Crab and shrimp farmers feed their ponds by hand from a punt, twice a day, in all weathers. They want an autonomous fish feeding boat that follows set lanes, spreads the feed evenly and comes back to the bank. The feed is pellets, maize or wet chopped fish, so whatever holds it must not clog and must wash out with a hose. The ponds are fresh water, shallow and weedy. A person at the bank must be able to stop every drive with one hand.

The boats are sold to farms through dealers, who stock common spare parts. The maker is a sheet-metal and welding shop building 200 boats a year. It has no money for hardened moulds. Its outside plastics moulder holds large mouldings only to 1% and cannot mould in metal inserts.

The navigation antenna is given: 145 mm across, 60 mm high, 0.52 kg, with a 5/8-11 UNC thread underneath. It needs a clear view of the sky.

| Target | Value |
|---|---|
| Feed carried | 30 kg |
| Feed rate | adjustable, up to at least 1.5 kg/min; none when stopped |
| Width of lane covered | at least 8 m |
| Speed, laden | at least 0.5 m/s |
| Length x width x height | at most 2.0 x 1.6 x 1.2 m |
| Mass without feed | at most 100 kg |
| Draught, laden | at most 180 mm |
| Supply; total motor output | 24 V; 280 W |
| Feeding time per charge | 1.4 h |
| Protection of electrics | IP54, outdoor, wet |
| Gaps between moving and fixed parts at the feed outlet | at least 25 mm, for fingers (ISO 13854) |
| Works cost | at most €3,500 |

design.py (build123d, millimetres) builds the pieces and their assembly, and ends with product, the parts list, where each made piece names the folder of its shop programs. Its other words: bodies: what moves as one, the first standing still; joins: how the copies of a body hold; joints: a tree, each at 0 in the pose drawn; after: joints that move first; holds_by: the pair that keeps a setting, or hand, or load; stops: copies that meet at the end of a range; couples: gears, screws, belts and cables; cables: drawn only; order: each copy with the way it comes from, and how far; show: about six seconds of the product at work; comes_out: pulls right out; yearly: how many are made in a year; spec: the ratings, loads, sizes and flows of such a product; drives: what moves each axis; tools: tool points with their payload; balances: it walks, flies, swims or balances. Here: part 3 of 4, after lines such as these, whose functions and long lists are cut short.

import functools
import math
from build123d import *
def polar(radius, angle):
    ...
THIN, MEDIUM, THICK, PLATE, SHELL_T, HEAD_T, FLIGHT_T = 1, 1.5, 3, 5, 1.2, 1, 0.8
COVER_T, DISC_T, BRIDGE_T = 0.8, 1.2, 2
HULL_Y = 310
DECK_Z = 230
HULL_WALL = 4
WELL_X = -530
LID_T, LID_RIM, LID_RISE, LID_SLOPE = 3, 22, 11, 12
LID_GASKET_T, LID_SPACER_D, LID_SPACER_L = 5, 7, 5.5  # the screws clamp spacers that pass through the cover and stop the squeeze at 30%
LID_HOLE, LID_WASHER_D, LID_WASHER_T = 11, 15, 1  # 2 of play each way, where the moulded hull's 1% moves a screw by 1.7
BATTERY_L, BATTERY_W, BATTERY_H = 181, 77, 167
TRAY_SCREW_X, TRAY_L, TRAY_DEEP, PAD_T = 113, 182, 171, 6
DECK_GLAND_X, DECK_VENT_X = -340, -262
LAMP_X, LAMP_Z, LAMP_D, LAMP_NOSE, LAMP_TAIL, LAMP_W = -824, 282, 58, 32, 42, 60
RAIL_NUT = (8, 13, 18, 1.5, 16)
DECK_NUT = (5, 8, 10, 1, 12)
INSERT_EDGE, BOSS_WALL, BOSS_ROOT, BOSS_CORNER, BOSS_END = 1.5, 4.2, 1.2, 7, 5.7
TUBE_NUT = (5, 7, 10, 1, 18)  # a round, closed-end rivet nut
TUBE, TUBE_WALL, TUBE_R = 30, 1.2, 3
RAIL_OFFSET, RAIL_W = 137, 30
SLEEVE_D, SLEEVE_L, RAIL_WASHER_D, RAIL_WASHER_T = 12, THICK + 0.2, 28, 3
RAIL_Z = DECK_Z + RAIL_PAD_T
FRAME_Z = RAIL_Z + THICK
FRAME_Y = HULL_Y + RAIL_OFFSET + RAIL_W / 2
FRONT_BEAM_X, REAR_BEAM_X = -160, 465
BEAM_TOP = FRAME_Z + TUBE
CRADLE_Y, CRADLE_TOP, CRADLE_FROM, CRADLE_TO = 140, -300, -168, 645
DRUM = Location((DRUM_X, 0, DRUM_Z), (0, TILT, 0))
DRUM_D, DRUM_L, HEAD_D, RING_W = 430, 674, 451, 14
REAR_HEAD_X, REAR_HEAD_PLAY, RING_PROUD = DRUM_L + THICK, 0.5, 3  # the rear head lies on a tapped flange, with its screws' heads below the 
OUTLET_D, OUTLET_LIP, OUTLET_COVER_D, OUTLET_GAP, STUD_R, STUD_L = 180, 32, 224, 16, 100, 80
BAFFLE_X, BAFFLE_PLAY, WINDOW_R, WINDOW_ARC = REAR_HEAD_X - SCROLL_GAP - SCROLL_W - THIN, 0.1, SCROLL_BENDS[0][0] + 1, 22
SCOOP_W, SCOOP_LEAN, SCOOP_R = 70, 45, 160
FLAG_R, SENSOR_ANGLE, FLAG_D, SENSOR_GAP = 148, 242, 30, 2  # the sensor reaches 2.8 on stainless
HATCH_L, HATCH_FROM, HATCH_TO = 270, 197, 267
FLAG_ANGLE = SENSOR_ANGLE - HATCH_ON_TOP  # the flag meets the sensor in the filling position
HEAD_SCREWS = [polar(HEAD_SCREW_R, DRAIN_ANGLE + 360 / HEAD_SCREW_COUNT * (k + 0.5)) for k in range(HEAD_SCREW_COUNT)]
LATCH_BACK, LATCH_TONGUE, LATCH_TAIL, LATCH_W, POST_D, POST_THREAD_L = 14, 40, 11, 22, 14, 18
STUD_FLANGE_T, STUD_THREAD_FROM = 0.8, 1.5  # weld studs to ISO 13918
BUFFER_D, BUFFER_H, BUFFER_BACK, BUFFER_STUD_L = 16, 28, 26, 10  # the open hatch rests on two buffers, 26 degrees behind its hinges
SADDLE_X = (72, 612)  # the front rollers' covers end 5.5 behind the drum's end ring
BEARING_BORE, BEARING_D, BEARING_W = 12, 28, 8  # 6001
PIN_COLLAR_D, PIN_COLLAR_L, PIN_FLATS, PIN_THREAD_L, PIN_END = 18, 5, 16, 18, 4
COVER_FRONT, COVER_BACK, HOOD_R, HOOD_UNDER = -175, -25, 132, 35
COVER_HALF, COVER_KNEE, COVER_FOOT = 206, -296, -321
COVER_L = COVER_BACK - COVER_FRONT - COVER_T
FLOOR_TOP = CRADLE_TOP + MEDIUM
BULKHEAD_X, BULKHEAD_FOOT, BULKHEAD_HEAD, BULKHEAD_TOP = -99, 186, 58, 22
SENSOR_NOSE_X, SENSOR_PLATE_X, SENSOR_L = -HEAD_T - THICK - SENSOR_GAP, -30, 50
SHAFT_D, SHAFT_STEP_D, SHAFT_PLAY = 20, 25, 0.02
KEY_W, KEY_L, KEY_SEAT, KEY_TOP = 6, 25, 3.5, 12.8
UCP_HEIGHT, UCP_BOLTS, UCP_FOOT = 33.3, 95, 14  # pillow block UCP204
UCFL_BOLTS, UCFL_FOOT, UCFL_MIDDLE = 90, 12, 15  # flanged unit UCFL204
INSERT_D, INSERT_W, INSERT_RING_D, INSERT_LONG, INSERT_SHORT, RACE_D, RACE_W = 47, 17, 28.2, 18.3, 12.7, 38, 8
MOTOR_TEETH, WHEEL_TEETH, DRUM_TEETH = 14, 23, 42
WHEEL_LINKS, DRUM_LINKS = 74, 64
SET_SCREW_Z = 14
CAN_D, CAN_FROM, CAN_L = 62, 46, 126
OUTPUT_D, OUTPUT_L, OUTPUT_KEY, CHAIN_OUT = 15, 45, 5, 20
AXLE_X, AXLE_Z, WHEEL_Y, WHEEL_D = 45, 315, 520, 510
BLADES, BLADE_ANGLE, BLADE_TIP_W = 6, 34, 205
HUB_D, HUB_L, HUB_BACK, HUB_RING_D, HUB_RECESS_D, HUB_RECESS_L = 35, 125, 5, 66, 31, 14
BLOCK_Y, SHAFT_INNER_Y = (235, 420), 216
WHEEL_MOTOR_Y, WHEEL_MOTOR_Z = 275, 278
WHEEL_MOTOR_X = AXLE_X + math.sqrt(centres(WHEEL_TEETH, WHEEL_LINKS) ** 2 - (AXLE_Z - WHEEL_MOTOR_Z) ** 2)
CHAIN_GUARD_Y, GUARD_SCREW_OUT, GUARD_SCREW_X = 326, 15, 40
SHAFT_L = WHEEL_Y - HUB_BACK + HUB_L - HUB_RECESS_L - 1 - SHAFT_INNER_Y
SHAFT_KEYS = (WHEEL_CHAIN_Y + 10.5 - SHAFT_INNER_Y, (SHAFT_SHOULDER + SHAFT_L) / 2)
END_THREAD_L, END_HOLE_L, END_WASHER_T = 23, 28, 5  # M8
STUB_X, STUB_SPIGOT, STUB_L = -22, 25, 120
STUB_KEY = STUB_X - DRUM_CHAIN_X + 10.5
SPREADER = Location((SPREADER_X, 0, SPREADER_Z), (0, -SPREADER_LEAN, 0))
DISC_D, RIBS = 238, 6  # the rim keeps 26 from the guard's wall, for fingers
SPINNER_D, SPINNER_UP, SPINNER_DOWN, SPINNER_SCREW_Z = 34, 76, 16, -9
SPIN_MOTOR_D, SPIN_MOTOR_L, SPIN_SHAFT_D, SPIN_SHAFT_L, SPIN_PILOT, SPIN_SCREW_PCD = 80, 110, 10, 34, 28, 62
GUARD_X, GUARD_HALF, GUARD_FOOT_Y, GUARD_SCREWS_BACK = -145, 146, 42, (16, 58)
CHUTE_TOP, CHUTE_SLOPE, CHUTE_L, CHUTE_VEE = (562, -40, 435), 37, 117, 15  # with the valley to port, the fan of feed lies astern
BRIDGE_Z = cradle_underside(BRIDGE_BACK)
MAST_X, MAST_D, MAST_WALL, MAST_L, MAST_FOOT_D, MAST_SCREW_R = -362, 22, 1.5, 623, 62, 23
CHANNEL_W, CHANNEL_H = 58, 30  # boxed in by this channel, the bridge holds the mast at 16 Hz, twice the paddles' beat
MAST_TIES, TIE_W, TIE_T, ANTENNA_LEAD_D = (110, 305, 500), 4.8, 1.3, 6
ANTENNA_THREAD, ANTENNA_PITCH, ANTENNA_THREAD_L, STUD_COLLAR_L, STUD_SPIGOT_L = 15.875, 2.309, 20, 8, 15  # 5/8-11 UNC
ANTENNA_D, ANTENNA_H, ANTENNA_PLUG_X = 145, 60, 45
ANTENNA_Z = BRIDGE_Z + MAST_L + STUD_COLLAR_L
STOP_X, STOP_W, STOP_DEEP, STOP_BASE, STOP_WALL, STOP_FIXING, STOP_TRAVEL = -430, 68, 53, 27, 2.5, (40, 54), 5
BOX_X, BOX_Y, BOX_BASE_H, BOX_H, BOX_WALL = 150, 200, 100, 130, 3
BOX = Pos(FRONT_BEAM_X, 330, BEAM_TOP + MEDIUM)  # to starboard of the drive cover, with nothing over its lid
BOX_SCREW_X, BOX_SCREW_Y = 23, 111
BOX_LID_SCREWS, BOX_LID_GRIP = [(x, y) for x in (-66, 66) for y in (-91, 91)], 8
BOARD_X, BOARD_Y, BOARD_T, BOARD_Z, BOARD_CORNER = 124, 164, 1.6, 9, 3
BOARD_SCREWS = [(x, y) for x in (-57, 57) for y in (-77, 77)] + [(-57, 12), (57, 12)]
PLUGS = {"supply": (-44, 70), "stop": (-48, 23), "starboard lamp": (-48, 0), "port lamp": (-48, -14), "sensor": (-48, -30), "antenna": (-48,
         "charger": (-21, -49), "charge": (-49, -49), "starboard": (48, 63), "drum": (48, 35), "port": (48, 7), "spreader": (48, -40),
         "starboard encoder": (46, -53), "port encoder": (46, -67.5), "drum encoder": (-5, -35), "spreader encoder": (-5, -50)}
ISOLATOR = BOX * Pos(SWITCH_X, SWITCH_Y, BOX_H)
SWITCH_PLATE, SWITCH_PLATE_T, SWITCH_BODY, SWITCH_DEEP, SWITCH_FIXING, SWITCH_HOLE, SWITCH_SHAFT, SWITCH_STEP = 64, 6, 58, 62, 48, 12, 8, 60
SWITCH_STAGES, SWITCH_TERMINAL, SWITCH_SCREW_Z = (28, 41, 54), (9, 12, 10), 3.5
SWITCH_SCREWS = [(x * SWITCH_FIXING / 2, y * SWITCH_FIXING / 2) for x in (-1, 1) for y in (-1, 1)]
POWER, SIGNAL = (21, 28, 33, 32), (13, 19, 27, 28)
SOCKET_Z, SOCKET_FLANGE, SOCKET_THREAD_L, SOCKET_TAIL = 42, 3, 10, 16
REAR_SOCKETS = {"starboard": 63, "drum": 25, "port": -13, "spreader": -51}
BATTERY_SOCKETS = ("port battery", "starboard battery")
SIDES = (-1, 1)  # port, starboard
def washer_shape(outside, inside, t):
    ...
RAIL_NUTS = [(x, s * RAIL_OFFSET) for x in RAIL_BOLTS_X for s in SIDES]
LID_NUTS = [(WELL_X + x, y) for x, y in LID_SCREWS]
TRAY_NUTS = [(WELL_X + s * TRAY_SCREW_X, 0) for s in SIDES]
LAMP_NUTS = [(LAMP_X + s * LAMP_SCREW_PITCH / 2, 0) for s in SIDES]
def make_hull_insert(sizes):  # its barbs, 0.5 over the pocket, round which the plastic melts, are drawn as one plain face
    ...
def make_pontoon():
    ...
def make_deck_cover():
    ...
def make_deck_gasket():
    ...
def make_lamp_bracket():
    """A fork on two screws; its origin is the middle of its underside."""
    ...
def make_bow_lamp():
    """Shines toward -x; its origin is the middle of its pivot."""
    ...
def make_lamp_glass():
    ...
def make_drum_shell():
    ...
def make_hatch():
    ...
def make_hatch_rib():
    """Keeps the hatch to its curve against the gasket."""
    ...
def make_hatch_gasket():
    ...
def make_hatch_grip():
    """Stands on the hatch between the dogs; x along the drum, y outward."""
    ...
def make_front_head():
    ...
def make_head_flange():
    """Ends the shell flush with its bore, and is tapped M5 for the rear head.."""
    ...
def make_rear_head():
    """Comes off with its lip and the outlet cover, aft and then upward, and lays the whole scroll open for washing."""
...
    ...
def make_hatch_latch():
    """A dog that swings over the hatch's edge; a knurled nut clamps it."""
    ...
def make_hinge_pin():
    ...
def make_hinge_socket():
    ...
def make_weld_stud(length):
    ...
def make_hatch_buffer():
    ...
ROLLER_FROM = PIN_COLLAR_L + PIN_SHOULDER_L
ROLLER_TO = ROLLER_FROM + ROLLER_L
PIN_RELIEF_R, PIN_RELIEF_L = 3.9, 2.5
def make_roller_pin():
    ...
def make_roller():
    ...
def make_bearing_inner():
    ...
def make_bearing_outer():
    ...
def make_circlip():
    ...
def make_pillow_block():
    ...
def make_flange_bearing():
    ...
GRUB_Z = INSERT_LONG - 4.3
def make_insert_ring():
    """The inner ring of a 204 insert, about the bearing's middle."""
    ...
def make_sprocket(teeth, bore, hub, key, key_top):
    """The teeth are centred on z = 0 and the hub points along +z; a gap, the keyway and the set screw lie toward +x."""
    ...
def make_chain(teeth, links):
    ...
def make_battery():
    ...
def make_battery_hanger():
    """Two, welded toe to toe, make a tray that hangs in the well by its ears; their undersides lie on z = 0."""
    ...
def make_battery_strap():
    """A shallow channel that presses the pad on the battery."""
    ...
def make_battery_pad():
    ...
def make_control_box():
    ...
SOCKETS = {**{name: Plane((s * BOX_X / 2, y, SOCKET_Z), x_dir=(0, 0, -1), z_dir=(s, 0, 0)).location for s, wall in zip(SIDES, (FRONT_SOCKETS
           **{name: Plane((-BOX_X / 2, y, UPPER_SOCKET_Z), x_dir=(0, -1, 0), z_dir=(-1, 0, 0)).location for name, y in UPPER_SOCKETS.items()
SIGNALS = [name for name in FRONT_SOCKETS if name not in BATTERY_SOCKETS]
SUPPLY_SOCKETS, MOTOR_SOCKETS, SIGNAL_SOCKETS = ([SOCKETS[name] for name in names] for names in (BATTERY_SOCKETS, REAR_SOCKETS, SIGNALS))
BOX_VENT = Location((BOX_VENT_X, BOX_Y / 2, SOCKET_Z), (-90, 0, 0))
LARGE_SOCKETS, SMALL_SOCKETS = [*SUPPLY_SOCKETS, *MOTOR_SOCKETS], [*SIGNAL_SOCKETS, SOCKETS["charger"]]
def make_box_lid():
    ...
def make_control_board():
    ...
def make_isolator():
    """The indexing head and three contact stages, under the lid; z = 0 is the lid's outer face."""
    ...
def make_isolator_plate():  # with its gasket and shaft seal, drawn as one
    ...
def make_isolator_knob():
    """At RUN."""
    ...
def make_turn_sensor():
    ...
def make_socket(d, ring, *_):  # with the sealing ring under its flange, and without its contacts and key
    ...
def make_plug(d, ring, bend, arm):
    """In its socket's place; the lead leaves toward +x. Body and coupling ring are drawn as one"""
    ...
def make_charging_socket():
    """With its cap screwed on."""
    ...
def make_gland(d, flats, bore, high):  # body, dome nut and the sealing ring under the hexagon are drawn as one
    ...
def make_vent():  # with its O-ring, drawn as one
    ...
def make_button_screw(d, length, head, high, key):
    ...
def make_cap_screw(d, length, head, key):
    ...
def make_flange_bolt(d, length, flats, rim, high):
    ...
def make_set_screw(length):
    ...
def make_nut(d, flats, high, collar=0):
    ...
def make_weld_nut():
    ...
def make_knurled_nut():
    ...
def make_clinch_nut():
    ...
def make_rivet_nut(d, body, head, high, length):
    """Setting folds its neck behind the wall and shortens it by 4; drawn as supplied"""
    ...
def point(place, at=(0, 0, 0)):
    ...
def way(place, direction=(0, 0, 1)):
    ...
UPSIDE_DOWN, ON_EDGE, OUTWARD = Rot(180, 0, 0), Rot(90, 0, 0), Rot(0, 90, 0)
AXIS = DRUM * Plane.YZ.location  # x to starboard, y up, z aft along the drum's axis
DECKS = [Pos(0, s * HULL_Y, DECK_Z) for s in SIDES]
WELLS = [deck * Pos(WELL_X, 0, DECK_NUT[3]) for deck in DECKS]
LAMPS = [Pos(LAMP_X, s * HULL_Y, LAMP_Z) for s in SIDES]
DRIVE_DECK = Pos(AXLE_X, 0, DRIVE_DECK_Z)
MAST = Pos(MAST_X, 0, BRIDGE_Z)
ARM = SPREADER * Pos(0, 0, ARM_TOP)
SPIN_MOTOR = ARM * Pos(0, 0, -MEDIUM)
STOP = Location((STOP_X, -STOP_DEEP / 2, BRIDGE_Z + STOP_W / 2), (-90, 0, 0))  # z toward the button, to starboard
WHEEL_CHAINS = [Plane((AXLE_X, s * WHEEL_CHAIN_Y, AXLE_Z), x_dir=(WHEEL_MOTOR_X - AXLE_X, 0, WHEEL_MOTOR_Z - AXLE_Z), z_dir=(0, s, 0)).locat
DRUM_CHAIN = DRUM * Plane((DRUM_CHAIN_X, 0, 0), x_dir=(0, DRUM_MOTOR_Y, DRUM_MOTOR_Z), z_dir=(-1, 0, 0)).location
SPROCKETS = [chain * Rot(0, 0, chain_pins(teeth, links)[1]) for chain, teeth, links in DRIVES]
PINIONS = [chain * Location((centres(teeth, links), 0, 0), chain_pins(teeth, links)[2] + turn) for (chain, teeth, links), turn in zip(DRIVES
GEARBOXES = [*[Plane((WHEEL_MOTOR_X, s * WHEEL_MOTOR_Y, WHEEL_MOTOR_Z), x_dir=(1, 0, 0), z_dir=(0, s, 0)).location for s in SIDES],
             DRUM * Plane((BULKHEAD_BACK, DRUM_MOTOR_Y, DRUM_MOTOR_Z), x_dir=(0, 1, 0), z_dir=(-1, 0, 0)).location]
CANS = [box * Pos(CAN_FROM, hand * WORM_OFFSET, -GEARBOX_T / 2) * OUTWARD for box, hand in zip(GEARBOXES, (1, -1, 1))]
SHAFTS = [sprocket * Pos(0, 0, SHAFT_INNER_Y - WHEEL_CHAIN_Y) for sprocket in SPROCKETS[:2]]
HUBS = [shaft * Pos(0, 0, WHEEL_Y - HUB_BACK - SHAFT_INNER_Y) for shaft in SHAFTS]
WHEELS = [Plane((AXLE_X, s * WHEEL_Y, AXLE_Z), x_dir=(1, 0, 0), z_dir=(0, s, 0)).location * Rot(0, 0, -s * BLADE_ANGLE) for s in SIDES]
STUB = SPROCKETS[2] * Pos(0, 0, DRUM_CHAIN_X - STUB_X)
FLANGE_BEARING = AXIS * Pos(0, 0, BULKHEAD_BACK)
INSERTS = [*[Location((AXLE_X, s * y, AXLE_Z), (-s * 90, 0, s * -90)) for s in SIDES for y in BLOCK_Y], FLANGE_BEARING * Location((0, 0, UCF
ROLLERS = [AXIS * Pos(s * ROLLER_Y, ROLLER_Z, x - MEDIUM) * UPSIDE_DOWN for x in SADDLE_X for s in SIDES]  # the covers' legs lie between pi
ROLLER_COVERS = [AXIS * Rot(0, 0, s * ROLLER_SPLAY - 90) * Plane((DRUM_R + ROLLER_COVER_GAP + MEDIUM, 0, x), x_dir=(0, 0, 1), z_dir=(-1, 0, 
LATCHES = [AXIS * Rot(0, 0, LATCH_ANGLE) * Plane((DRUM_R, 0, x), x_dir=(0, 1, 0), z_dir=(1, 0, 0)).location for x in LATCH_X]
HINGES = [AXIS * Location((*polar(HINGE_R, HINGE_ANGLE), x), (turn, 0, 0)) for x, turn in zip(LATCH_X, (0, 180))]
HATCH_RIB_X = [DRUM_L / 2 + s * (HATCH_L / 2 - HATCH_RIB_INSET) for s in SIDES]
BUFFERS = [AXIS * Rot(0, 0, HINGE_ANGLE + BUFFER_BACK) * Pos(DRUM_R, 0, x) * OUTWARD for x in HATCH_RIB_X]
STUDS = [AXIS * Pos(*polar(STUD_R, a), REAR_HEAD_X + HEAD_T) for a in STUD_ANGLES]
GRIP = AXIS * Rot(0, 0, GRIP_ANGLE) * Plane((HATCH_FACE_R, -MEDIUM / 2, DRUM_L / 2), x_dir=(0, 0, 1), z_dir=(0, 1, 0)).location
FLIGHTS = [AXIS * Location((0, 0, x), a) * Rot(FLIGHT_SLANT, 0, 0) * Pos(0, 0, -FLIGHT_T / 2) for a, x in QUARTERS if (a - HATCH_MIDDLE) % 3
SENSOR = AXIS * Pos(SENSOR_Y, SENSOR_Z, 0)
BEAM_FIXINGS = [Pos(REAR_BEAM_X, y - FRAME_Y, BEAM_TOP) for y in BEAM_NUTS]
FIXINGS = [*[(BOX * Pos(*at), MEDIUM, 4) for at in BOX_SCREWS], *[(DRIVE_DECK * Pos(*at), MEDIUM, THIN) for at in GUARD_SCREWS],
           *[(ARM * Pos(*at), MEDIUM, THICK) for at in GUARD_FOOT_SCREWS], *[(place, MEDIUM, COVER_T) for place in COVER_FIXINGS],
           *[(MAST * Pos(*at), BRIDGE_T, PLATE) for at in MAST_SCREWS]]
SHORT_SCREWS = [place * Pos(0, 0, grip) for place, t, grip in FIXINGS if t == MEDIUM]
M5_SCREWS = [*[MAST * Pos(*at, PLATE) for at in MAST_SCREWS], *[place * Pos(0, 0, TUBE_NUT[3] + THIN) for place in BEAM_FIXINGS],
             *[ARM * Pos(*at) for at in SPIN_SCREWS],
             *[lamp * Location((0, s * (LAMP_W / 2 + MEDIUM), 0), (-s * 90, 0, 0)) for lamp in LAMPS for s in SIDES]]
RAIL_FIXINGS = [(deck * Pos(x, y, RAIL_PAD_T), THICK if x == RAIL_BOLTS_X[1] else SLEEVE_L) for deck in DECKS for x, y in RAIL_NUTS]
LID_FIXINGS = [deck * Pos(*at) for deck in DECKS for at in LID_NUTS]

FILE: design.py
DECK_FIXINGS = [*[(deck * Pos(*at), THIN + MEDIUM) for deck in DECKS for at in TRAY_NUTS], *[(deck * Pos(*at), MEDIUM) for deck in DECKS for at in LAMP_NUTS]]
TUBE_ENDS = [*[Location((x, s * FRAME_Y, FRAME_Z + TUBE / 2), (-s * 90, 0, 0)) for s in SIDES for x in (FRONT_BEAM_X, REAR_BEAM_X)],
             *[AXIS * Location((s * CRADLE_Y, CRADLE_TOP - TUBE / 2, x), (turn, 0, 0)) for x, turn in ((CRADLE_FROM, 180), (CRADLE_TO, 0)) for s in SIDES]]
COVER_Z = OUTLET_LIP + OUTLET_GAP

if __name__ == "__main__":
    pontoon, deck_cover, deck_gasket, rail_pad = make_pontoon(), make_deck_cover(), make_deck_gasket(), make_rail_pad()
    battery, battery_hanger, battery_strap, battery_pad = make_battery(), make_battery_hanger(), make_battery_strap(), make_battery_pad()
    lamp_bracket, bow_lamp, lamp_glass = make_lamp_bracket(), make_bow_lamp(), make_lamp_glass()
    inner_rail, outer_rail, post, cradle_tube, saddle = make_inner_rail(), make_outer_rail(), make_post(), make_cradle_tube(), make_saddle()
    motor_bracket, tube_plug, cover_side, end_ring, scoop = make_motor_bracket(), make_tube_plug(), make_cover_side(), make_end_ring(), make_scoop()
    wheel_shaft, wheel_hub, wheel_disc, blade, hub_ring, rib = make_wheel_shaft(), make_wheel_hub(), make_wheel_disc(), make_paddle(), make_hub_ring(), make_spreader_rib()
    pillow_block, insert_ring, key, can, output_shaft = make_pillow_block(), make_insert_ring(), make_key(), make_motor_can(), make_output_shaft()
    pinion = make_sprocket(MOTOR_TEETH, OUTPUT_D, 41, OUTPUT_KEY, OUTPUT_D / 2 + 2.3)
    wheel_sprocket, drum_sprocket = make_sprocket(WHEEL_TEETH, SHAFT_D, 50, KEY_W, KEY_TOP), make_sprocket(DRUM_TEETH, SHAFT_D, 50, KEY_W, KEY_TOP)
    wheel_chain = make_chain(WHEEL_TEETH, WHEEL_LINKS)
    roller, roller_pin, bearing_inner, bearing_outer, circlip = make_roller(), make_roller_pin(), make_bearing_inner(), make_bearing_outer(), make_circlip()
    roller_cover = make_roller_cover()
    latch_post, latch, hinge_pin, hinge_socket, weld_stud = make_latch_post(), make_hatch_latch(), make_hinge_pin(), make_hinge_socket(), make_weld_stud(STUD_L)
    buffer_stud, hatch_buffer = make_weld_stud(BUFFER_STUD_L), make_hatch_buffer()
    short_screw, m5_screw, cover_screw = (make_button_screw(5, length, 9.5, 2.75, 3) for length in (8, 12, 16))
    motor_screw, board_screw, lid_screw = make_button_screw(6, 12, 10.5, 3.3, 4), make_button_screw(3, 6, 5.7, 1.65, 2), make_cap_screw(4, 16, 7, 3)
    stop_screw, m8_bolt, m10_bolt = make_button_screw(4, 8, 7.6, 2.2, 2.5), make_flange_bolt(8, 20, 13, 18, 8), make_flange_bolt(10, 30, 15, 22, 9)
    set_screw, grub_screw, knurled_nut, clinch_nut = make_set_screw(10), make_set_screw(6), make_knurled_nut(), make_clinch_nut()
    weld_nut, pin_nut, gap_nut, sensor_nut, gland_nut = make_weld_nut(), make_nut(10, 16, 8.4, 3), make_nut(6, 10, 5.2), make_nut(12, 17, 4), make_nut(12, 15, 3)
    rail_nut, deck_nut, tube_nut = make_hull_insert(RAIL_NUT), make_hull_insert(DECK_NUT), make_rivet_nut(*TUBE_NUT)
    rail_sleeve, rail_washer, box_bearer, spiral, mast_tie = washer_shape(SLEEVE_D, 8.4, SLEEVE_L), washer_shape(RAIL_WASHER_D, 9, RAIL_WASHER_T), make_box_bearer(), make_spiral(), make_mast_tie()
    power_socket, power_plug, power_nut = make_socket(*POWER), make_plug(*POWER), make_nut(POWER[0], 25, 3.5)
    signal_socket, signal_plug, socket_nut = make_socket(*SIGNAL), make_plug(*SIGNAL), make_nut(SIGNAL[0], 17, 3.5)
    gland, end_washer, cover_washer = make_gland(12, 15, 7.2, 22), washer_shape(30, 8.4, END_WASHER_T), washer_shape(LID_WASHER_D, 5.3, LID_WASHER_T)
    switch_screw = make_button_screw(4, 16, 7.6, 2.2, 2.5)
    gusset, hatch_rib, spacer, vent = make_bulkhead_gusset(), make_hatch_rib(), washer_shape(LID_SPACER_D, 5.2, LID_SPACER_L), make_vent()
    key_top, pinion_key_top = SHAFT_D / 2 - KEY_SEAT + KEY_W, OUTPUT_D / 2 + 2

    assembly = Compound(children=[
        *[Pos(0, s * HULL_Y, 0) * pontoon for s in SIDES],  # Pontoon
        *[deck * Pos(*at) * rail_nut for deck in DECKS for at in RAIL_NUTS],  # Rail insert
        *[place * deck_nut for place in LID_FIXINGS + [place for place, _ in DECK_FIXINGS]],  # Deck insert
        *[place * Pos(0, 0, DECK_NUT[3]) * spacer for place in LID_FIXINGS],  # Cover spacer
        *[place * Pos(0, 0, DECK_NUT[3] + LID_SPACER_L) * cover_washer for place in LID_FIXINGS],  # Cover washer
        *[place * Pos(0, 0, DECK_NUT[3] + LID_SPACER_L + LID_WASHER_T) * cover_screw for place in LID_FIXINGS],  # Cover patch lock screw
        *[place * Pos(0, 0, DECK_NUT[3] + grip) * m5_screw for place, grip in DECK_FIXINGS],  # Deck patch lock screw
        *[well * Pos(0, 0, LID_SPACER_L - LID_T) * deck_cover for well in WELLS],  # Deck cover
        *[deck * Pos(WELL_X, 0, 0) * deck_gasket for deck in DECKS],  # Deck gasket
        *[well * Rot(0, 0, turn) * battery_hanger for well in WELLS for turn in (0, 180)],  # Battery hanger
        *[well * Pos(0, 0, THIN - TRAY_DEEP) * battery for well in WELLS],  # Battery
        *[well * Pos(0, 0, THIN) * battery_strap for well in WELLS],  # Battery strap
        *[well * Pos(0, 0, THIN - PAD_T) * battery_pad for well in WELLS],  # Battery pad
        *[deck * Pos(LAMP_X, 0, DECK_NUT[3]) * lamp_bracket for deck in DECKS],  # Lamp bracket
        *[place * bow_lamp for place in LAMPS],  # Bow lamp
        *[place * lamp_glass for place in LAMPS],  # Lamp glass
        *[deck * Pos(0, s * RAIL_OFFSET, 0) * rail_pad for deck in DECKS for s in SIDES],  # Rail pad
        *[place * rail_sleeve for place, grip in RAIL_FIXINGS if grip == SLEEVE_L],  # Rail sleeve
        *[place * Pos(0, 0, grip) * rail_washer for place, grip in RAIL_FIXINGS],  # Rail washer
        *[place * Pos(0, 0, grip + RAIL_WASHER_T) * m8_bolt for place, grip in RAIL_FIXINGS],  # Rail bolt
        *[Pos(0, s * (HULL_Y - RAIL_OFFSET), RAIL_Z) * inner_rail for s in SIDES],  # Inner rail
        *[Pos(0, s * (HULL_Y + RAIL_OFFSET), RAIL_Z) * outer_rail for s in SIDES],  # Outer rail
        Pos(FRONT_BEAM_X, FRAME_Y, FRAME_Z + TUBE / 2) * ON_EDGE * make_front_beam(),  # Front beam-1
        Pos(REAR_BEAM_X, FRAME_Y, FRAME_Z + TUBE / 2) * ON_EDGE * make_rear_beam(),  # Rear beam-1
        *[Pos(FRONT_BEAM_X, s * CRADLE_Y, BEAM_TOP) * post for s in SIDES],  # Post
        *[AXIS * Pos(s * CRADLE_Y, CRADLE_TOP - TUBE / 2, CRADLE_FROM) * cradle_tube for s in SIDES],  # Cradle tube
        *[place * tube_plug for place in TUBE_ENDS],  # Tube plug
        *[AXIS * Pos(0, 0, x) * saddle for x in SADDLE_X],  # Saddle
        DRIVE_DECK * make_drive_deck(),  # Drive deck-1
        MAST * make_bow_bridge(),  # Bow bridge-1
        MAST * Pos(0, 0, -BRIDGE_T - CHANNEL_H) * make_bridge_channel(),  # Bridge channel-1
        DRUM * Pos(0, 0, CRADLE_TOP) * make_cover_floor(),  # Cover floor-1
        AXIS * Pos(0, 0, BULKHEAD_X) * make_bulkhead(),  # Bulkhead-1
        *[DRUM * Pos(BULKHEAD_X, s * CRADLE_Y + MEDIUM / 2, FLOOR_TOP) * ON_EDGE * gusset for s in SIDES],  # Bulkhead gusset
        SENSOR * Pos(0, 0, SENSOR_PLATE_X) * make_sensor_bracket(),  # Sensor bracket-1
        GEARBOXES[0] * motor_bracket,  # Motor bracket-1
        Pos(WHEEL_MOTOR_X, WHEEL_MOTOR_Y + THICK, WHEEL_MOTOR_Z) * ON_EDGE * motor_bracket,  # Motor bracket-2
        ARM * make_spreader_arm(),  # Spreader arm-1
        *[BOX * Pos(0, s * BOX_SCREW_Y, -MEDIUM) * box_bearer for s in SIDES],  # Box bearer
        *[DRIVE_DECK * Pos(*at, -MEDIUM) * UPSIDE_DOWN * weld_nut for at in BLOCK_BOLTS],  # Weld nut
        *[DRIVE_DECK * Pos(*at, UCP_FOOT) * m10_bolt for at in BLOCK_BOLTS],  # Bearing bolt
        *[FLANGE_BEARING * Pos(s * UCFL_BOLTS / 2, 0, -THICK) * UPSIDE_DOWN * m10_bolt for s in SIDES],  # Bearing bolt
        *[FLANGE_BEARING * Pos(s * UCFL_BOLTS / 2, 0, UCFL_FOOT) * pin_nut for s in SIDES],  # Bearing nut
        *[place * Pos(0, 0, -t) * UPSIDE_DOWN * clinch_nut for place, t, _ in FIXINGS],  # Clinch nut
        *[place * tube_nut for place in BEAM_FIXINGS],  # Beam rivet nut
        *[place * m5_screw for place in M5_SCREWS],  # Patch lock screw
        *[place * short_screw for place in SHORT_SCREWS],  # Short patch lock screw

        *[DRIVE_DECK * Pos(0, s * y, 0) * pillow_block for s in SIDES for y in BLOCK_Y],  # Pillow block
        *[place * insert_ring for place in INSERTS[:4]],  # Pillow block ring
        FLANGE_BEARING * make_flange_bearing(),  # Flange bearing-1
        INSERTS[4] * insert_ring,  # Flange bearing ring-1
        *[place * Pos(JOURNAL_R + 6, 0, GRUB_Z) * OUTWARD * grub_screw for place in INSERTS],  # Grub screw
        *[place * wheel_shaft for place in SHAFTS],  # Wheel shaft
        *[place * Pos(SHAFT_D / 2 - KEY_SEAT, 0, z) * key for place in SHAFTS for z in SHAFT_KEYS],  # Key
        STUB * Pos(SHAFT_D / 2 - KEY_SEAT, 0, STUB_KEY) * key,  # Key-5
        *[place * wheel_sprocket for place in SPROCKETS[:2]],  # Wheel sprocket
        SPROCKETS[2] * drum_sprocket,  # Drum sprocket-1
        *[place * pinion for place in PINIONS],  # Motor sprocket
        *[place * Pos(key_top + 10, 0, SET_SCREW_Z) * OUTWARD * set_screw for place in SPROCKETS],  # Set screw
        *[place * Pos(pinion_key_top + 10, 0, SET_SCREW_Z) * OUTWARD * set_screw for place in PINIONS],  # Set screw
        SPREADER * Pos(SPIN_SHAFT_D / 2 - 1 + 10, 0, SPINNER_SCREW_Z) * OUTWARD * set_screw,  # Set screw-7
        *[place * wheel_chain for place in WHEEL_CHAINS],  # Wheel chain
        DRUM_CHAIN * make_chain(DRUM_TEETH, DRUM_LINKS),  # Drum chain-1
        GEARBOXES[0] * make_gearbox(),  # Port gearbox-1
        CANS[0] * can,  # Port motor-1

        PINIONS[0] * Pos(0, 0, -CHAIN_OUT) * output_shaft,  # Port motor shaft-1
        GEARBOXES[1] * make_gearbox(-1),  # Starboard gearbox-1
        CANS[1] * can,  # Starboard motor-1
        PINIONS[1] * Pos(0, 0, -CHAIN_OUT) * output_shaft,  # Starboard motor shaft-1
        GEARBOXES[2] * make_gearbox(),  # Drum gearbox-1
        CANS[2] * can,  # Drum motor-1
        PINIONS[2] * Pos(0, 0, -CHAIN_OUT) * output_shaft,  # Drum motor shaft-1
        *[box * Pos(*at, THICK) * motor_screw for box in GEARBOXES for at in GEARBOX_SCREWS],  # Motor patch lock screw
        Pos(AXLE_X, -CHAIN_GUARD_Y, AXLE_Z) * ON_EDGE * make_port_chain_guard(),  # Port chain guard-1
        Pos(AXLE_X, CHAIN_GUARD_Y, AXLE_Z) * ON_EDGE * make_starboard_chain_guard(),  # Starboard chain guard-1

        *[place * wheel_hub for place in HUBS],  # Wheel hub
        *[place * Pos(0, 0, -THIN) * wheel_disc for place in WHEELS],  # Wheel disc
        *[place * Rot(0, 0, 360 / BLADES * k) * Pos(0, MEDIUM / 2, 0) * ON_EDGE * blade for place in WHEELS for k in range(BLADES)],  # Paddle
        *[place * Pos(0, 0, BLADE_HUB_W) * hub_ring for place in WHEELS],  # Hub ring
        *[place * Pos(0, 0, HUB_L - HUB_RECESS_L) * end_washer for place in HUBS],  # End washer
        *[place * Pos(0, 0, HUB_L - HUB_RECESS_L + END_WASHER_T) * m8_bolt for place in HUBS],  # End bolt

        AXIS * make_drum_shell(),  # Drum shell-1
        *[place * spiral for place in FLIGHTS],  # Spiral
        AXIS * Pos(0, 0, -HEAD_T) * make_front_head(),  # Front head-1
        AXIS * make_head_grommet(),  # Head grommet-1
        AXIS * Pos(0, 0, DRUM_L) * make_head_flange(),  # Head flange-1
        AXIS * Pos(0, 0, REAR_HEAD_X) * make_rear_head(),  # Rear head-1
        *[AXIS * Pos(*at, REAR_HEAD_X + HEAD_T) * short_screw for at in HEAD_SCREWS],  # Head patch lock screw
        *[AXIS * Pos(0, 0, x) * end_ring for x in (-(HEAD_T + RING_W) / 2, REAR_HEAD_X + HEAD_T + RING_PROUD - RING_W)],  # End ring
        AXIS * Pos(0, 0, BAFFLE_X) * make_baffle(),  # Baffle-1
        AXIS * Location((0, 0, BAFFLE_X), WINDOW_ARC) * Rot(-180 + SCOOP_LEAN, 0, 0) * scoop,  # Scoop-1
        AXIS * Pos(0, 0, BAFFLE_X + THIN) * make_scroll(),  # Scroll-1
        AXIS * Pos(0, 0, BAFFLE_X - THICK) * make_shaft_flange(),  # Shaft flange-1
        AXIS * Pos(0, 0, STUB_X) * make_drive_tube(),  # Drive tube-1
        STUB * make_stub_shaft(),  # Stub shaft-1
        AXIS * Pos(*polar(FLAG_R, FLAG_ANGLE), -HEAD_T - THICK) * make_sensor_flag(),  # Sensor flag-1
        AXIS * Pos(0, 0, REAR_HEAD_X) * make_outlet_lip(),  # Outlet lip-1
        *[place * weld_stud for place in STUDS],  # Weld stud
        *[place * Pos(0, 0, COVER_Z - 5.2) * gap_nut for place in STUDS],  # Gap nut
        AXIS * Pos(0, 0, REAR_HEAD_X + HEAD_T + COVER_Z) * make_outlet_cover(),  # Outlet cover-1
        *[place * Pos(0, 0, COVER_Z + THIN) * knurled_nut for place in STUDS],  # Hand nut
        AXIS * Pos(0, 0, (DRUM_L - HATCH_L) / 2) * make_hatch(),  # Hatch-1
        *[AXIS * Pos(0, 0, x - MEDIUM / 2) * hatch_rib for x in HATCH_RIB_X],  # Hatch rib
        GRIP * make_hatch_grip(),  # Hatch grip-1
        *[place * buffer_stud for place in BUFFERS],  # Buffer stud
        *[place * Pos(0, 0, STUD_FLANGE_T) * hatch_buffer for place in BUFFERS],  # Hatch buffer
        AXIS * Pos(0, 0, (DRUM_L - HATCH_L) / 2) * make_hatch_gasket(),  # Hatch gasket-1
        *[place * hinge_pin for place in HINGES],  # Hinge pin
        *[place * hinge_socket for place in HINGES],  # Hinge socket
        *[place * latch_post for place in LATCHES],  # Latch post
        *[place * Pos(0, 0, LATCH_SEAT) * latch for place in LATCHES],  # Hatch latch
        *[place * Pos(0, 0, LATCH_SEAT + THICK) * knurled_nut for place in LATCHES],  # Latch nut
        *[place * roller_pin for place in ROLLERS],  # Roller pin
        *[place * roller_cover for place in ROLLER_COVERS],  # Roller cover
        *[place * Pos(0, 0, -MEDIUM - THICK) * UPSIDE_DOWN * pin_nut for place in ROLLERS],  # Pin nut
        *[place * Pos(0, 0, ROLLER_FROM) * roller for place in ROLLERS],  # Roller
        *[place * Pos(0, 0, z) * bearing_inner for place in ROLLERS for z in (ROLLER_FROM, ROLLER_TO - BEARING_W)],  # Roller 2RS bearing inner
        *[place * Pos(0, 0, z) * bearing_outer for place in ROLLERS for z in (ROLLER_FROM, ROLLER_TO - BEARING_W)],  # Roller 2RS bearing outer
        *[place * Pos(0, 0, ROLLER_TO + 0.05) * circlip for place in ROLLERS],  # Circlip
        SENSOR * Pos(0, 0, SENSOR_NOSE_X) * UPSIDE_DOWN * make_turn_sensor(),  # Turn sensor-1
        *[SENSOR * Pos(0, 0, x) * sensor_nut for x in (SENSOR_PLATE_X - 4, SENSOR_PLATE_X + MEDIUM)],  # Sensor nut
        AXIS * Pos(0, 0, COVER_FRONT) * make_cover_front(),  # Cover front-1
        AXIS * Pos(0, 0, COVER_FRONT + COVER_T) * make_cover_hood(),  # Cover hood-1
        *[AXIS * Location((s * (COVER_HALF - COVER_T), COVER_FOOT, COVER_BACK - COVER_L / 2), (0, s * 90, 0)) * cover_side for s in SIDES],  # Cover side

        SPIN_MOTOR * make_spreader_motor(),  # Spreader motor-1
        SPIN_MOTOR * make_spreader_motor_shaft(),  # Spreader motor shaft-1
        SPREADER * make_spreader_hub(),  # Spreader hub-1
        SPREADER * make_spreader_disc(),  # Spreader disc-1
        *[SPREADER * Rot(0, 0, 360 / RIBS * (k + 0.5)) * Pos(0, THIN / 2, DISC_T) * ON_EDGE * rib for k in range(RIBS)],  # Spreader rib
        SPREADER * Pos(0, 0, SPINNER_UP) * make_hub_cap(),  # Hub cap-1
        ARM * Pos(GUARD_X, 0, 0) * Plane.YZ.location * make_spreader_guard(),  # Spreader guard-1
        Location(CHUTE_TOP, (0, CHUTE_SLOPE, 0)) * make_chute(),  # Chute-1

        MAST * make_mast_foot(),  # Mast foot-1
        MAST * make_mast(),  # Mast-1
        MAST * Pos(0, 0, MAST_L) * make_antenna_stud(),  # Antenna stud-1
        *[MAST * Pos(0, 0, z) * mast_tie for z in MAST_TIES],  # Mast tie
        Pos(MAST_X, 0, ANTENNA_Z) * make_antenna(),  # Antenna-1
        Pos(MAST_X, 0, ANTENNA_Z) * make_antenna_plug(),  # Antenna plug-1
        STOP * Pos(0, 0, -PLATE) * make_stop_bracket(),  # Stop bracket-1
        STOP * make_stop_box(),  # Emergency stop box-1
        *[STOP * Pos(*at, STOP_WALL) * stop_screw for at in STOP_SCREWS],  # Stop box screw
        STOP * STOP_ENTRY * make_gland(20, 24, 7.2, 27),  # Stop gland-1
        STOP * make_stop_lid(),  # Emergency stop lid-1
        STOP * make_stop_button(),  # Emergency stop button-1
        ISOLATOR * make_isolator(),  # Isolator-1
        ISOLATOR * make_isolator_plate(),  # Isolator plate-1
        ISOLATOR * make_isolator_knob(),  # Isolator knob-1
        *[ISOLATOR * Pos(*at, SWITCH_SCREW_Z) * switch_screw for at in SWITCH_SCREWS],  # Isolator screw
        BOX * make_control_box(),  # Control box-1
        BOX * Pos(0, 0, BOX_BASE_H) * make_box_lid(),  # Box lid-1
        BOX * Pos(0, 0, BOARD_Z) * make_control_board(),  # Control board-1
        *[BOX * Pos(*at, BOARD_Z + BOARD_T) * board_screw for at in BOARD_SCREWS],  # Board screw
        *[BOX * Pos(*at, BOX_BASE_H + BOX_LID_GRIP) * lid_screw for at in BOX_LID_SCREWS],  # Lid screw
        *[BOX * place * power_socket for place in SUPPLY_SOCKETS],  # Supply socket
        *[BOX * place * power_plug for place in SUPPLY_SOCKETS],  # Supply plug
        *[BOX * place * power_socket for place in MOTOR_SOCKETS],  # Motor socket
        *[BOX * place * power_plug for place in MOTOR_SOCKETS],  # Motor plug
        *[BOX * place * signal_socket for place in SIGNAL_SOCKETS],  # Signal socket
        *[BOX * place * signal_plug for place in SIGNAL_SOCKETS],  # Signal plug
        BOX * SOCKETS["charger"] * make_charging_socket(),  # Charging socket-1
        *[BOX * place * Pos(0, 0, -BOX_WALL) * UPSIDE_DOWN * power_nut for place in LARGE_SOCKETS],  # Large socket nut
        *[BOX * place * Pos(0, 0, -BOX_WALL) * UPSIDE_DOWN * socket_nut for place in SMALL_SOCKETS],  # Socket nut
        *[deck * Pos(DECK_GLAND_X, 0, 0) * gland for deck in DECKS],  # Gland
        *[deck * Pos(DECK_VENT_X, 0, 0) * vent for deck in DECKS],  # Vent
        BOX * BOX_VENT * vent,  # Vent-3
        *[deck * Pos(x, 0, -HULL_WALL) * UPSIDE_DOWN * gland_nut for deck in DECKS for x in (DECK_GLAND_X, DECK_VENT_X)],  # Gland nut
        BOX * BOX_VENT * Pos(0, 0, -BOX_WALL) * UPSIDE_DOWN * gland_nut,  # Gland nut-5
    ])


# ---------------------------------------------------------------- product

STAINLESS = "stainless steel 304"
UP, DOWN, AFT, AHEAD, PORT, STARBOARD = [0, 0, 1], [0, 0, -1], [1, 0, 0], [-1, 0, 0], [0, -1, 0], [0, 1, 0]
DRUM_AFT, DRUM_AHEAD, DRUM_UP, SPIN_UP, SPIN_DOWN = way(AXIS), way(AXIS, DOWN), way(DRUM), way(SPREADER), way(SPREADER, DOWN)
OUTBOARD, INBOARD, SIDE_NAMES = (PORT, STARBOARD), (STARBOARD, PORT), ("Port", "Starboard")


def each(name, first, last=None):
    """Copies first to last of a piece, or 1 to first."""
    return [f"{name}-{k}" for k in (range(1, first + 1) if last is None else range(first, last + 1))]


def made(name, material=STAINLESS, finish="stainless steel", **more):
    return {name: {"folder": name.lower().replace(" ", "_"), "material": material, "finish": finish, **more}}


def bought(name, sold_as, grams=None, material=STAINLESS, finish="stainless steel", **more):
    return {name: {"bought": sold_as, "material": material, "finish": finish, **({"grams": grams} if grams else {}), **more}}


def thread(male, d, pitch, start, end):
    return {"male": male, "d": d, "pitch": pitch, "from": list(start), "to": list(end)}


def tapped(d, pitch, places, top, bottom):
    return [thread(False, d, pitch, (*at, top), (*at, bottom)) for at in places]


def rivet_nut(name, sizes, pitch, grams):
    sold_as = f"closed-end blind rivet nut M{sizes[0]} x {sizes[4]}, flat head with seal, A2"
    return bought(name, sold_as, grams, threads=tapped(sizes[0], pitch, [(0, 0)], sizes[3], 1.5 - sizes[4]))


def hull_insert(name, sizes, pitch, grams):
    sold_as = f"blind heat-set insert for plastics, M{sizes[0]} x {sizes[4]}, barbed hexagon {sizes[1]}, flanged, A2"
    return bought(name, sold_as, grams, threads=tapped(sizes[0], pitch, [(0, 0)], sizes[3], INSERT_EDGE - sizes[4]))


def connector(name, sizes, poles, amps, socket_grams, plug_grams):
    d, front = sizes[0], SOCKET_FLANGE + SOCKET_THREAD_L
    kind = f"SP{d}, {poles} poles, {amps} A, keyed, IP68"
    return {**bought(f"{name} socket", f"panel socket {kind}, with sealing ring", socket_grams, "PA6", "black plastic",
                     threads=[thread(True, d, 1, (0, 0, 0), (0, 0, -SOCKET_THREAD_L)), thread(True, d, 1, (0, 0, SOCKET_FLANGE), (0, 0, front))]),
            **bought(f"{name} plug", f"angled cable plug {kind}, with coupling ring and cable gland", plug_grams, "PA6", "black plastic", threads=tapped(d, 1, [(0, 0)], SOCKET_FLANGE, front + 1))}


def sprocket(name, teeth, bore, hub, grams):
    sold_as = f"sprocket 08B-1, {teeth} teeth, bore {bore} with keyway, stainless"
    return bought(name, sold_as, grams, threads=[thread(False, 6, 1, (hub / 2, 0, SET_SCREW_Z), (bore / 2, 0, SET_SCREW_Z))])


def gearmotor(name, sold_as, grams):
    return {**bought(f"{name} gearbox", sold_as, 530, "aluminium A380", "black paint", threads=tapped(6, 1, GEARBOX_SCREWS, 0, -12)),
            **bought(f"{name} motor", sold_as, grams, "steel", "#e4e4e8 paint"), **bought(f"{name} motor shaft", sold_as, 250)}


def put(copies, source=None, travel=60, **more):
    return {"put": [copies] if isinstance(copies, str) else copies, **({"from": source, "travel": travel} if source else {}), **more}


def group(name, *steps):
    return {"group": name, "steps": list(steps)}


def cable(d, *points, finish="black rubber"):
    """A lead on the frame through points (x, y, z), or (x, y, z), direction where it leaves a gland or hole square."""
    spots = [Vector(*(p[0] if len(p) == 2 else p)) for p in points]
    ways = [Vector(*p[1]) if len(p) == 2 else spots[min(k + 1, len(spots) - 1)] - spots[max(k - 1, 0)] for k, p in enumerate(points)]
    return {"d": d, "finish": finish, "through": [["frame", list(at), list(along.normalized())] for at, along in zip(spots, ways)]}


def on_board(name):
    return point(BOX, (*PLUGS[name], BOARD_Z + BOARD_T + 8)), UP


def behind_socket(name, sense=UP):
    place = BOX * SOCKETS[name]
    return point(place, (0, 0, -SOCKET_TAIL)), way(place, sense)


def pigtail(d, name, socket=None, *over):
    """From a plug on the board to the back of its socket in the box's wall."""
    return cable(d, on_board(name), *[point(BOX, at) for at in over], behind_socket(socket or name))


def switch_lead(d, start, x, y, stage, *over):
    """A pair of cores to a terminal of the isolator, with slack to lift the lid."""
    terminal = (x * (SWITCH_BODY - SWITCH_TERMINAL[0]) / 2, y * SWITCH_BODY / 4, -BOX_WALL - SWITCH_STAGES[stage])
    return cable(d, start, *[point(BOX, at) for at in over], (point(ISOLATOR, terminal), [-x, 0, 0]))


def from_plug(name):
    """Where a lead leaves its angled plug on the control box."""
    _, _, bend, arm = SIGNAL if name in SIGNALS else POWER
    return point(BOX * SOCKETS[name], (arm, 0, bend)), way(BOX * SOCKETS[name], AFT)


def lamp_lead(s, name, *over):
    along_cover = [(-322, 95), (-365, 128), (-480, 140), (-600, 146), (-690, 108), (-722, 76), (-738, 54)]
    return cable(4, from_plug(name), *over, *[(x, s * (HULL_Y + y), DECK_Z + 3) for x, y in along_cover], (-757, s * (HULL_Y + 15), 258), (point(LAMPS[s > 0], (LAMP_TAIL, 0, 0)), AHEAD))


def battery_lead(s, *over):
    y, outlet = s * HULL_Y, point(WELLS[s > 0], (60, BATTERY_W / 2 + 10, THIN - TRAY_DEEP + BATTERY_H - 35))
    return cable(7, from_plug(BATTERY_SOCKETS[s > 0]), *over, ((DECK_GLAND_X, y, 253), DOWN), ((DECK_GLAND_X, y, 205), DOWN), (-372, y + 30, 168),
                 ((-440, y + 80, 185), AHEAD), (outlet, PORT))


def wheel_motor_lead(s, name, *over):
    tail = point(CANS[s > 0], (0, 0, CAN_L + 10))
    return cable(7, from_plug(name), *over, ((130, s * 78, 226), AFT), (280, s * 85, 264), ((440, s * 92, 272), AFT), ((520, s * 92, 270), AFT), (615, s * 115, 255),
                 ((656, s * 185, 262), (0, s, 0.3)), (620, s * 238, 296), (tail, AHEAD), finish="#e4e4e8 plastic")


WHEEL_MOTOR = "worm gear motor 24 V 60 W with Hall encoder and thermal cut-out, IP67, 1800 rpm, 15:1, 120 rpm, 3.6 N m, {} hand"
DRUM_MOTOR = "worm gear motor 24 V 100 W with Hall encoder and thermal cut-out, self-locking, IP65, 1800 rpm, 60:1, 30 rpm, 15 N m"
SPREADER_MOTOR = "DC motor 24 V 60 W, 1500 rpm, 0.38 N m, IP67, with Hall encoder, thermal cut-out, lip seal and suppression capacitors"
PILLOW_BLOCK = "pillow block ball bearing UCP204, thermoplastic housing with steel bushes, sealed stainless insert, shaft 20, 33.3 high, bolts 95 apart"
FLANGE_UNIT = "oval flanged ball bearing unit UCFL204, thermoplastic housing with steel bushes, sealed stainless insert, shaft 20, bolts 90 apart"
STOP_STATION = "emergency stop station 68 x 68, IP65, 40 mm latching head, 1 NC"
ISOLATOR_SWITCH = "rotary cam switch 32 A, 3 positions 1-0-2, 3-pole, plate 64 x 64, with the gasket for IP65"
LAMP = "LED spot lamp 24 V 5 W, IP67"
ANTENNA = "RTK GNSS smart antenna with compass, gyro, 4G and LoRa radios, 145 mm, 5/8-11 mount, 9 to 36 V 4 W, RS-232 on a 4-pole M12 plug, IP67"
HINGE = "weld-on bullet hinge 10 x 50, stainless"
GRUB_THREAD = [thread(False, 6, 1, (INSERT_RING_D / 2, 0, GRUB_Z), (SHAFT_D / 2, 0, GRUB_Z))]
SWITCH_THREADS = tapped(4, 0.7, SWITCH_SCREWS, -BOX_WALL, -BOX_WALL - 12)
BOX_THREADS = [*tapped(3, 0.5, BOARD_SCREWS, BOARD_Z, BOARD_Z - 6), *tapped(4, 0.7, BOX_LID_SCREWS, BOX_BASE_H, BOX_BASE_H - 12)]
PLAIN_STAINLESS = ("Battery hanger", "Battery strap", "Inner rail", "Outer rail", "Front beam", "Rear beam", "Post", "Cradle tube", "Saddle", "Drive deck", "Bow bridge",
                   "Cover floor", "Bulkhead", "Motor bracket", "Spreader arm", "Wheel hub", "Hub ring", "Drum shell", "Spiral", "Front head", "Rear head", "Scoop",
                   "Shaft flange", "Stub shaft", "Sensor flag", "Outlet lip", "Outlet cover", "Hatch", "Hatch latch", "Cover front", "Cover hood", "Cover side",
                   "Spreader disc", "Spreader rib", "Spreader guard", "Chute", "Mast foot", "Mast", "Wheel disc", "Paddle", "End ring",
                   "Bulkhead gusset", "Sensor bracket", "Hatch rib", "Hatch grip", "Baffle", "Scroll", "Drive tube", "Box bearer", "Bridge channel", "Roller cover")

WHEEL_PARTS = [[f"Wheel hub-{n}", f"Wheel disc-{n}", *each("Paddle", BLADES * (n - 1) + 1, BLADES * n), f"Hub ring-{n}"] for n in (1, 2)]
CLINCHED_IN = each("Box bearer", 2) * 2 + ["Drive deck-1"] * 4 + ["Spreader arm-1"] * 4 + ["Cover floor-1"] * 4 + ["Bow bridge-1"] * 3
PLUGGED = ["Front beam-1", "Rear beam-1"] * 2 + each("Cradle tube", 2) * 2
DECK_NUT_HULLS = [n for places in (LID_NUTS, TRAY_NUTS, LAMP_NUTS) for n in (1, 2) for _ in places]
RAILS = each("Inner rail", 2) + each("Outer rail", 2)

# TIG welds, but for the projection-welded nuts and the capacitor-discharge studs
WELDS = [
    *[(rail_copy, cross) for rail_copy in RAILS for cross in ("Front beam-1", "Rear beam-1", "Drive deck-1")],
    *[(f"{name}-{n}", other) for n in (1, 2) for name, other in (
        ("Post", "Front beam-1"), ("Post", f"Cradle tube-{n}"), ("Cradle tube", "Rear beam-1"), ("Cradle tube", "Saddle-1"), ("Cradle tube", "Saddle-2"),
        ("Cradle tube", "Cover floor-1"), ("Cradle tube", "Bow bridge-1"), ("Bulkhead gusset", "Bulkhead-1"), ("Bulkhead gusset", "Cover floor-1"), ("Hatch rib", "Hatch-1"),
        ("Inner rail", "Bow bridge-1"), ("Box bearer", "Front beam-1"), ("Motor bracket", "Rear beam-1"), ("Cover side", "Cover front-1"), ("Cover side", "Cover hood-1"),
        ("Hinge pin", "Drum shell-1"), ("Hinge socket", "Hatch-1"), ("Latch post", "Drum shell-1"), ("Buffer stud", "Drum shell-1"), ("Wheel disc", f"Wheel hub-{n}"), ("Hub ring", f"Wheel hub-{n}"))],
    ("Bulkhead-1", "Cover floor-1"), ("Sensor bracket-1", "Bulkhead-1"), ("Stop bracket-1", "Bow bridge-1"), ("Bridge channel-1", "Bow bridge-1"),
    ("Spreader arm-1", "Rear beam-1"), ("Cover hood-1", "Cover front-1"),
    *[(nut, "Drive deck-1") for nut in each("Weld nut", 8)],
    *[(paddle, part) for parts in WHEEL_PARTS for paddle in parts[2:-1] for part in parts[:2]],
    *[(part, "Drum shell-1") for part in (*each("Spiral", len(FLIGHTS)), "Baffle-1", "Front head-1", "Head flange-1")], ("End ring-2", "Head flange-1"),
    *[(part, "Baffle-1") for part in ("Scoop-1", "Scroll-1", "Shaft flange-1", "Drive tube-1")], ("Shaft flange-1", "Drive tube-1"), ("Stub shaft-1", "Drive tube-1"),
    *[(part, "Front head-1") for part in ("End ring-1", "Sensor flag-1")], ("Hatch grip-1", "Hatch-1"),
    *[(part, "Rear head-1") for part in ("Outlet lip-1", *each("Weld stud", 3))],
    *[(part, "Spreader disc-1") for part in ("Spreader hub-1", *each("Spreader rib", RIBS))],
    each("Battery hanger", 2), each("Battery hanger", 3, 4), ("Chute-1", "Spreader guard-1"), ("Mast-1", "Mast foot-1"), ("Antenna stud-1", "Mast-1")]


def clinched(sheet):
    """Its nuts are pressed in before it is welded into the frame."""
    nuts = [put(f"Clinch nut-{k}", way(place, DOWN), 25) for k, (place, _, _) in enumerate(FIXINGS, 1) if CLINCHED_IN[k - 1] == sheet]
    return group(sheet.removesuffix("-1"), put(sheet), *nuts)


def wheel_drive_steps(k):
    n, out, inward, side = k + 1, OUTBOARD[k], INBOARD[k], SIDE_NAMES[k]
    inner, outer = 2 * n - 1, 2 * n
    return [
        group(f"axle {n}", put(f"Wheel shaft-{n}"), put([f"Pillow block-{outer}", f"Pillow block ring-{outer}"], inward, 240),
              put(each("Key", inner, outer), way(SHAFTS[k], AFT), 20), put(f"Wheel sprocket-{n}", inward, 120), put(f"Set screw-{n}", way(SHAFTS[k], AFT), 40),
              put([f"Pillow block-{inner}", f"Pillow block ring-{inner}"], inward, 60), put(each("Grub screw", inner, outer), UP, 60)),
        put(f"@axle {n}", UP, 150), put(each("Bearing bolt", 4 * n - 3, 4 * n), UP),
        put([f"{side} gearbox-1", f"{side} motor-1", f"{side} motor shaft-1"], path=[[v * 4 for v in inward], [0, 0, 5], [v * 48 for v in inward], [0, 0, 150]]),
        put(f"Motor sprocket-{n}", out), put(f"Set screw-{n + 3}", way(PINIONS[k], AFT), 40), put(f"Wheel chain-{n}", in_place="wound"),
        put(each("Motor patch lock screw", 3 * n - 2, 3 * n), out),  # tightened with the chain taut
        put(f"{side} chain guard-1", UP, 160), put([*each("Short patch lock screw", 2 * n + 3, 2 * n + 4), f"Patch lock screw-{3 + n}"], UP, 110)]


def roller_steps(n):
    rings = [[f"Roller 2RS bearing inner-{b}", f"Roller 2RS bearing outer-{b}"] for b in (2 * n - 1, 2 * n)]
    return [group(f"roller {n}", put(f"Roller-{n}"), put(rings[0], DRUM_AFT, 20), put(rings[1], DRUM_AHEAD, 20), put(f"Roller pin-{n}", DRUM_AFT), put(f"Circlip-{n}", DRUM_AHEAD, 15)),
            put(f"@roller {n}", path=[way(AXIS, (0, 0, -20)), way(DRUM, (0, 0, 100))]), put(f"Roller cover-{n}", way(ROLLER_COVERS[n - 1])), put(f"Pin nut-{n}", DRUM_AFT, 30)]


def wheel_steps(k):
    hub, disc, *paddles, ring = WHEEL_PARTS[k]
    return [group(f"wheel {k + 1}", put(hub), put(disc, INBOARD[k], 20), put(paddles, OUTBOARD[k], 130), put(ring, OUTBOARD[k], 120)),
            put(f"@wheel {k + 1}", OUTBOARD[k], 130), put(f"End washer-{k + 1}", OUTBOARD[k], 120), put(f"End bolt-{k + 1}", OUTBOARD[k], 140)]

# Electrics
# Two 24 V 10 Ah packs, each with its own 25 A fuse, plug into the control box; the leads carry the female contacts, and the plugs' glands grip them.
# The isolator switches each pack's plus on a pole of its own, and their minus on the third. RUN joins the packs to J1 alone, CHARGE to J17 alone, and 0 to nothing.
# Rail +24V: from J1, behind the 30 A fuse F1 and the shunt R1; 16 A at full load, and the controller holds the sum of all drives to 25 A.
# Charger, 5 A: capped socket on the box's front, J13, 7.5 A fuse F3, J17, isolator. It has no way to +24V: the boat is dead while it charges, and the socket is dead while it runs.
# Rail VAUX (1 A): +24V behind the resettable fuse F2 and the diode D2, ahead of the relay, so that lamps and logic outlive a stop. Rail +3V3 (logic, 1 A): converter U8, from VAUX.
# Rail RUN: VAUX through the stop button (stop lead, J2). It feeds the coils of K1 and K2, the precharge and the gate drivers' +12V (converter U13), and the controller reads it:
#   a stop opens K1, and blocks all bridges even if its contact has stuck. K2 drops with it, or with the supply, and lays 0.33 ohms across the spreader's motor:
#   9 A at first, the disc's rim under 2 m/s in 2 s and still in about 3.
# Rail VMOT: +24V through the relay K1; it feeds all four drives. Its capacitors fill through 150 ohms, and K1 closes only when they have 90% of the supply.
# Each drive has its own shunt on VMOT. A comparator blocks its bridge at the peak current, whatever the controller does; the controller reads the shunt too, and stops
#   a motor that has drawn 1.5 times its rating for 3 s. Behind these stand a fuse in the motor's lead, below the plug's 15 A, and the motor's thermal cut-out.
# Port wheel motor, 3.3 A, 9 A peak: H-bridge U1 and U2, limit U21 and U31, 7.5 A fuse F4, J3; its Hall encoder: J7; both in the port lead.
# Starboard wheel motor, the same: H-bridge U3 and U4, limit U22 and U32, 7.5 A fuse F5, J4; its Hall encoder: J8; both in the starboard lead.
# Drum motor, 5.5 A, 11 A peak: H-bridge U5 and U6, limit U23 and U33, 10 A fuse F6, J5; its Hall encoder: J15; both in the drum lead. Turn sensor, the encoder's index: J9, sensor lead.
# Spreader motor, 3.3 A, 9 A peak: half bridge U7, limit U24 and U34, 7.5 A fuse F7, brake relay K2, J6; its Hall encoder: J16; both in the spreader lead.
# Bow lamps, 0.2 A each: switch Q2, J10 and J11, lamp leads.
# Antenna, 0.2 A from VAUX: position, heading and the shore's commands over RS-232, transceiver U9, J12, antenna lead. The controller's own radio serves only at the bank.
# Each lead plugs into the box from outside. In the signal sockets each function has poles of its own, so a plug in the wrong one does no harm.
# The leads under the cradle are tied to the frame every 200; the ties are left out
CABLES = [
    battery_lead(-1, (-274, 240, 334), (-266, 207, 302), ((-266, 140, 285), PORT), (-270, 0, 274), ((-294, -178, 284), PORT), ((-326, -282, 284), (-0.4, -1, 0))),
    battery_lead(1, (-290, 398, 245), (-332, 390, 256), (-342, 342, 286)),
    lamp_lead(-1, "port lamp", (-268, 297, 250), (-280, 250, 234), (-283, 175, 240), (-285, 0, 244), (-285, -170, 243), (-305, -290, 233)),
    lamp_lead(1, "starboard lamp", (-278, 350, 262), (-306, 378, 247)),
    wheel_motor_lead(-1, "port", (-58, 288, 241), (-64, 175, 241), (-62, 40, 234), (-20, -58, 224)),
    wheel_motor_lead(1, "starboard", (-66, 364, 241), (-90, 280, 235), (-90, 175, 241), (-66, 100, 221), (10, 78, 220)),
    cable(7, from_plug("spreader"), (-52, 250, 241), (-52, 175, 241), (-48, 90, 232), (0, 20, 224), (300, -4, 224), ((440, 0, 226), AFT), ((560, 0, 222), AFT),
          (point(SPIN_MOTOR, (-SPIN_MOTOR_D / 2 - 12, 0, -80)), way(SPREADER, AFT))),
    # The drum motor's and the sensor's leads go in at the drive cover's open back.
    cable(7, from_plug("drum"), (-61, 326, 241), (-76, 260, 237), (-84, 198, 268), (-122, 180, 345), point(DRUM, (-22, 178, -258)), point(DRUM, (-53, 164, -246)),
          (point(CANS[2], (0, 0, CAN_L + 10)), PORT)),
    cable(4, from_plug("sensor"), (-254, 268, 243), (-246, 175, 241), (-226, 90, 262), (-160, 40, 285), (-112, -20, 315), (-135, -85, 372), point(DRUM, (-48, -125, -215)),
          point(DRUM, (-78, -92, -140)), (point(SENSOR, (0, 0, SENSOR_NOSE_X - SENSOR_L)), DRUM_AFT)),
    cable(6, from_plug("stop"), (-273, 343, 247), (-290, 280, 235), (-293, 175, 241), (-305, 70, 238), (-385, 4, 255), *[(point(STOP * STOP_ENTRY, (0, 0, z)), UP) for z in (30, -8)],
          (point(STOP, (0, -4, STOP_DEEP - STOP_WALL)), STARBOARD)),
    cable(ANTENNA_LEAD_D, from_plug("antenna"), ((-272, 240, 252), (-0.4, -1, 0)), (-292, 212, 285), (-322, 196, 323), *[((-339, y, BRIDGE_Z + 4), PORT) for y in (160, 62)], (-344, 14, 360),
          *[(point(MAST, (LEAD_X, 0, z)), UP) for z in MAST_TIES], point(MAST, (30, 0, MAST_TIES[-1] + 48)), ((MAST_X + ANTENNA_PLUG_X, 0, ANTENNA_Z - 36), UP)),
    switch_lead(5, behind_socket("port battery", DOWN), -1, -1, 0, (-34, -28, 72), (-26, -74, 66), (-46, -86, 90), (-56, -52, 101)),
    switch_lead(5, behind_socket("starboard battery", DOWN), -1, 1, 1, (-34, 54, 54), (-28, 44, 86), (-42, 24, 100), (-40, 2, 94)),
    switch_lead(5, on_board("supply"), 1, 1, 1, (-40, 74, 52), (0, 68, 82), (44, 38, 88), (54, 10, 86)),
    switch_lead(4, on_board("charge"), 1, -1, 0, (-44, -56, 48), (-4, -76, 66), (40, -72, 90), (52, -48, 99)),
    *[pigtail(3.5, name) for name in REAR_SOCKETS], *[pigtail(3, name) for name in SIGNALS], pigtail(4, "charger", None, (-21, -30, 44), (-24, 12, 58), (-38, 28, 76)),
    pigtail(3, "starboard encoder", "starboard", (32, -28, 46), (30, 45, 50)), pigtail(3, "port encoder", "port", (38, -56, 50), (40, -14, 54)),
    pigtail(3, "drum encoder", "drum", (6, -10, 42)), pigtail(3, "spreader encoder", "spreader", (14, -51, 41))]

product = {
    "name": "Autonomous fish feeding boat, drum type, with two paddle wheels",
    "yearly": 200,
    "balances": True,  # it floats
    "pieces": {
        **{name: entry for piece in PLAIN_STAINLESS for name, entry in made(piece).items()},
        **made("Pontoon", "HDPE", "#2f9df5 plastic"),  # UV-stabilised rotomoulding grade
        **made("Deck cover", "ASA", "#ece4e2 plastic"),
        **made("Deck gasket", "foam", "black foam"), **made("Battery pad", "foam", "black foam"), **made("Hatch gasket", "foam", "black foam"),  # soft closed-cell EPDM sponge
        **made("Rail pad", "rubber EPDM", "black rubber"),
        **made("Lamp bracket", finish="black paint"), **made("Port chain guard", finish="black paint"), **made("Starboard chain guard", finish="black paint"),
        **made("Wheel shaft", threads=tapped(8, 1.25, [(0, 0)], SHAFT_L, SHAFT_L - END_THREAD_L)),
        **made("Roller pin", threads=[thread(True, 10, 1.5, (0, 0, -PIN_RELIEF_L), (0, 0, -PIN_THREAD_L))]),
        **made("Latch post", threads=[thread(True, 6, 1, (0, 0, LATCH_SEAT + 1.6), (0, 0, LATCH_SEAT + POST_THREAD_L))]),
        **made("Antenna stud", threads=[thread(True, ANTENNA_THREAD, ANTENNA_PITCH, (0, 0, STUD_COLLAR_L + STUD_RELIEF_L), (0, 0, STUD_COLLAR_L + ANTENNA_THREAD_L))]),
        **made("Spreader hub", threads=[thread(False, 6, 1, (SPINNER_D / 2, 0, SPINNER_SCREW_Z), (SPIN_SHAFT_D / 2, 0, SPINNER_SCREW_Z))]),
        **made("Stop bracket", threads=tapped(4, 0.7, STOP_SCREWS, PLATE, 0)),
        **made("Head flange", threads=tapped(5, 0.8, HEAD_SCREWS, THICK, 0)),
        **made("Control board", "FR4", "green"),
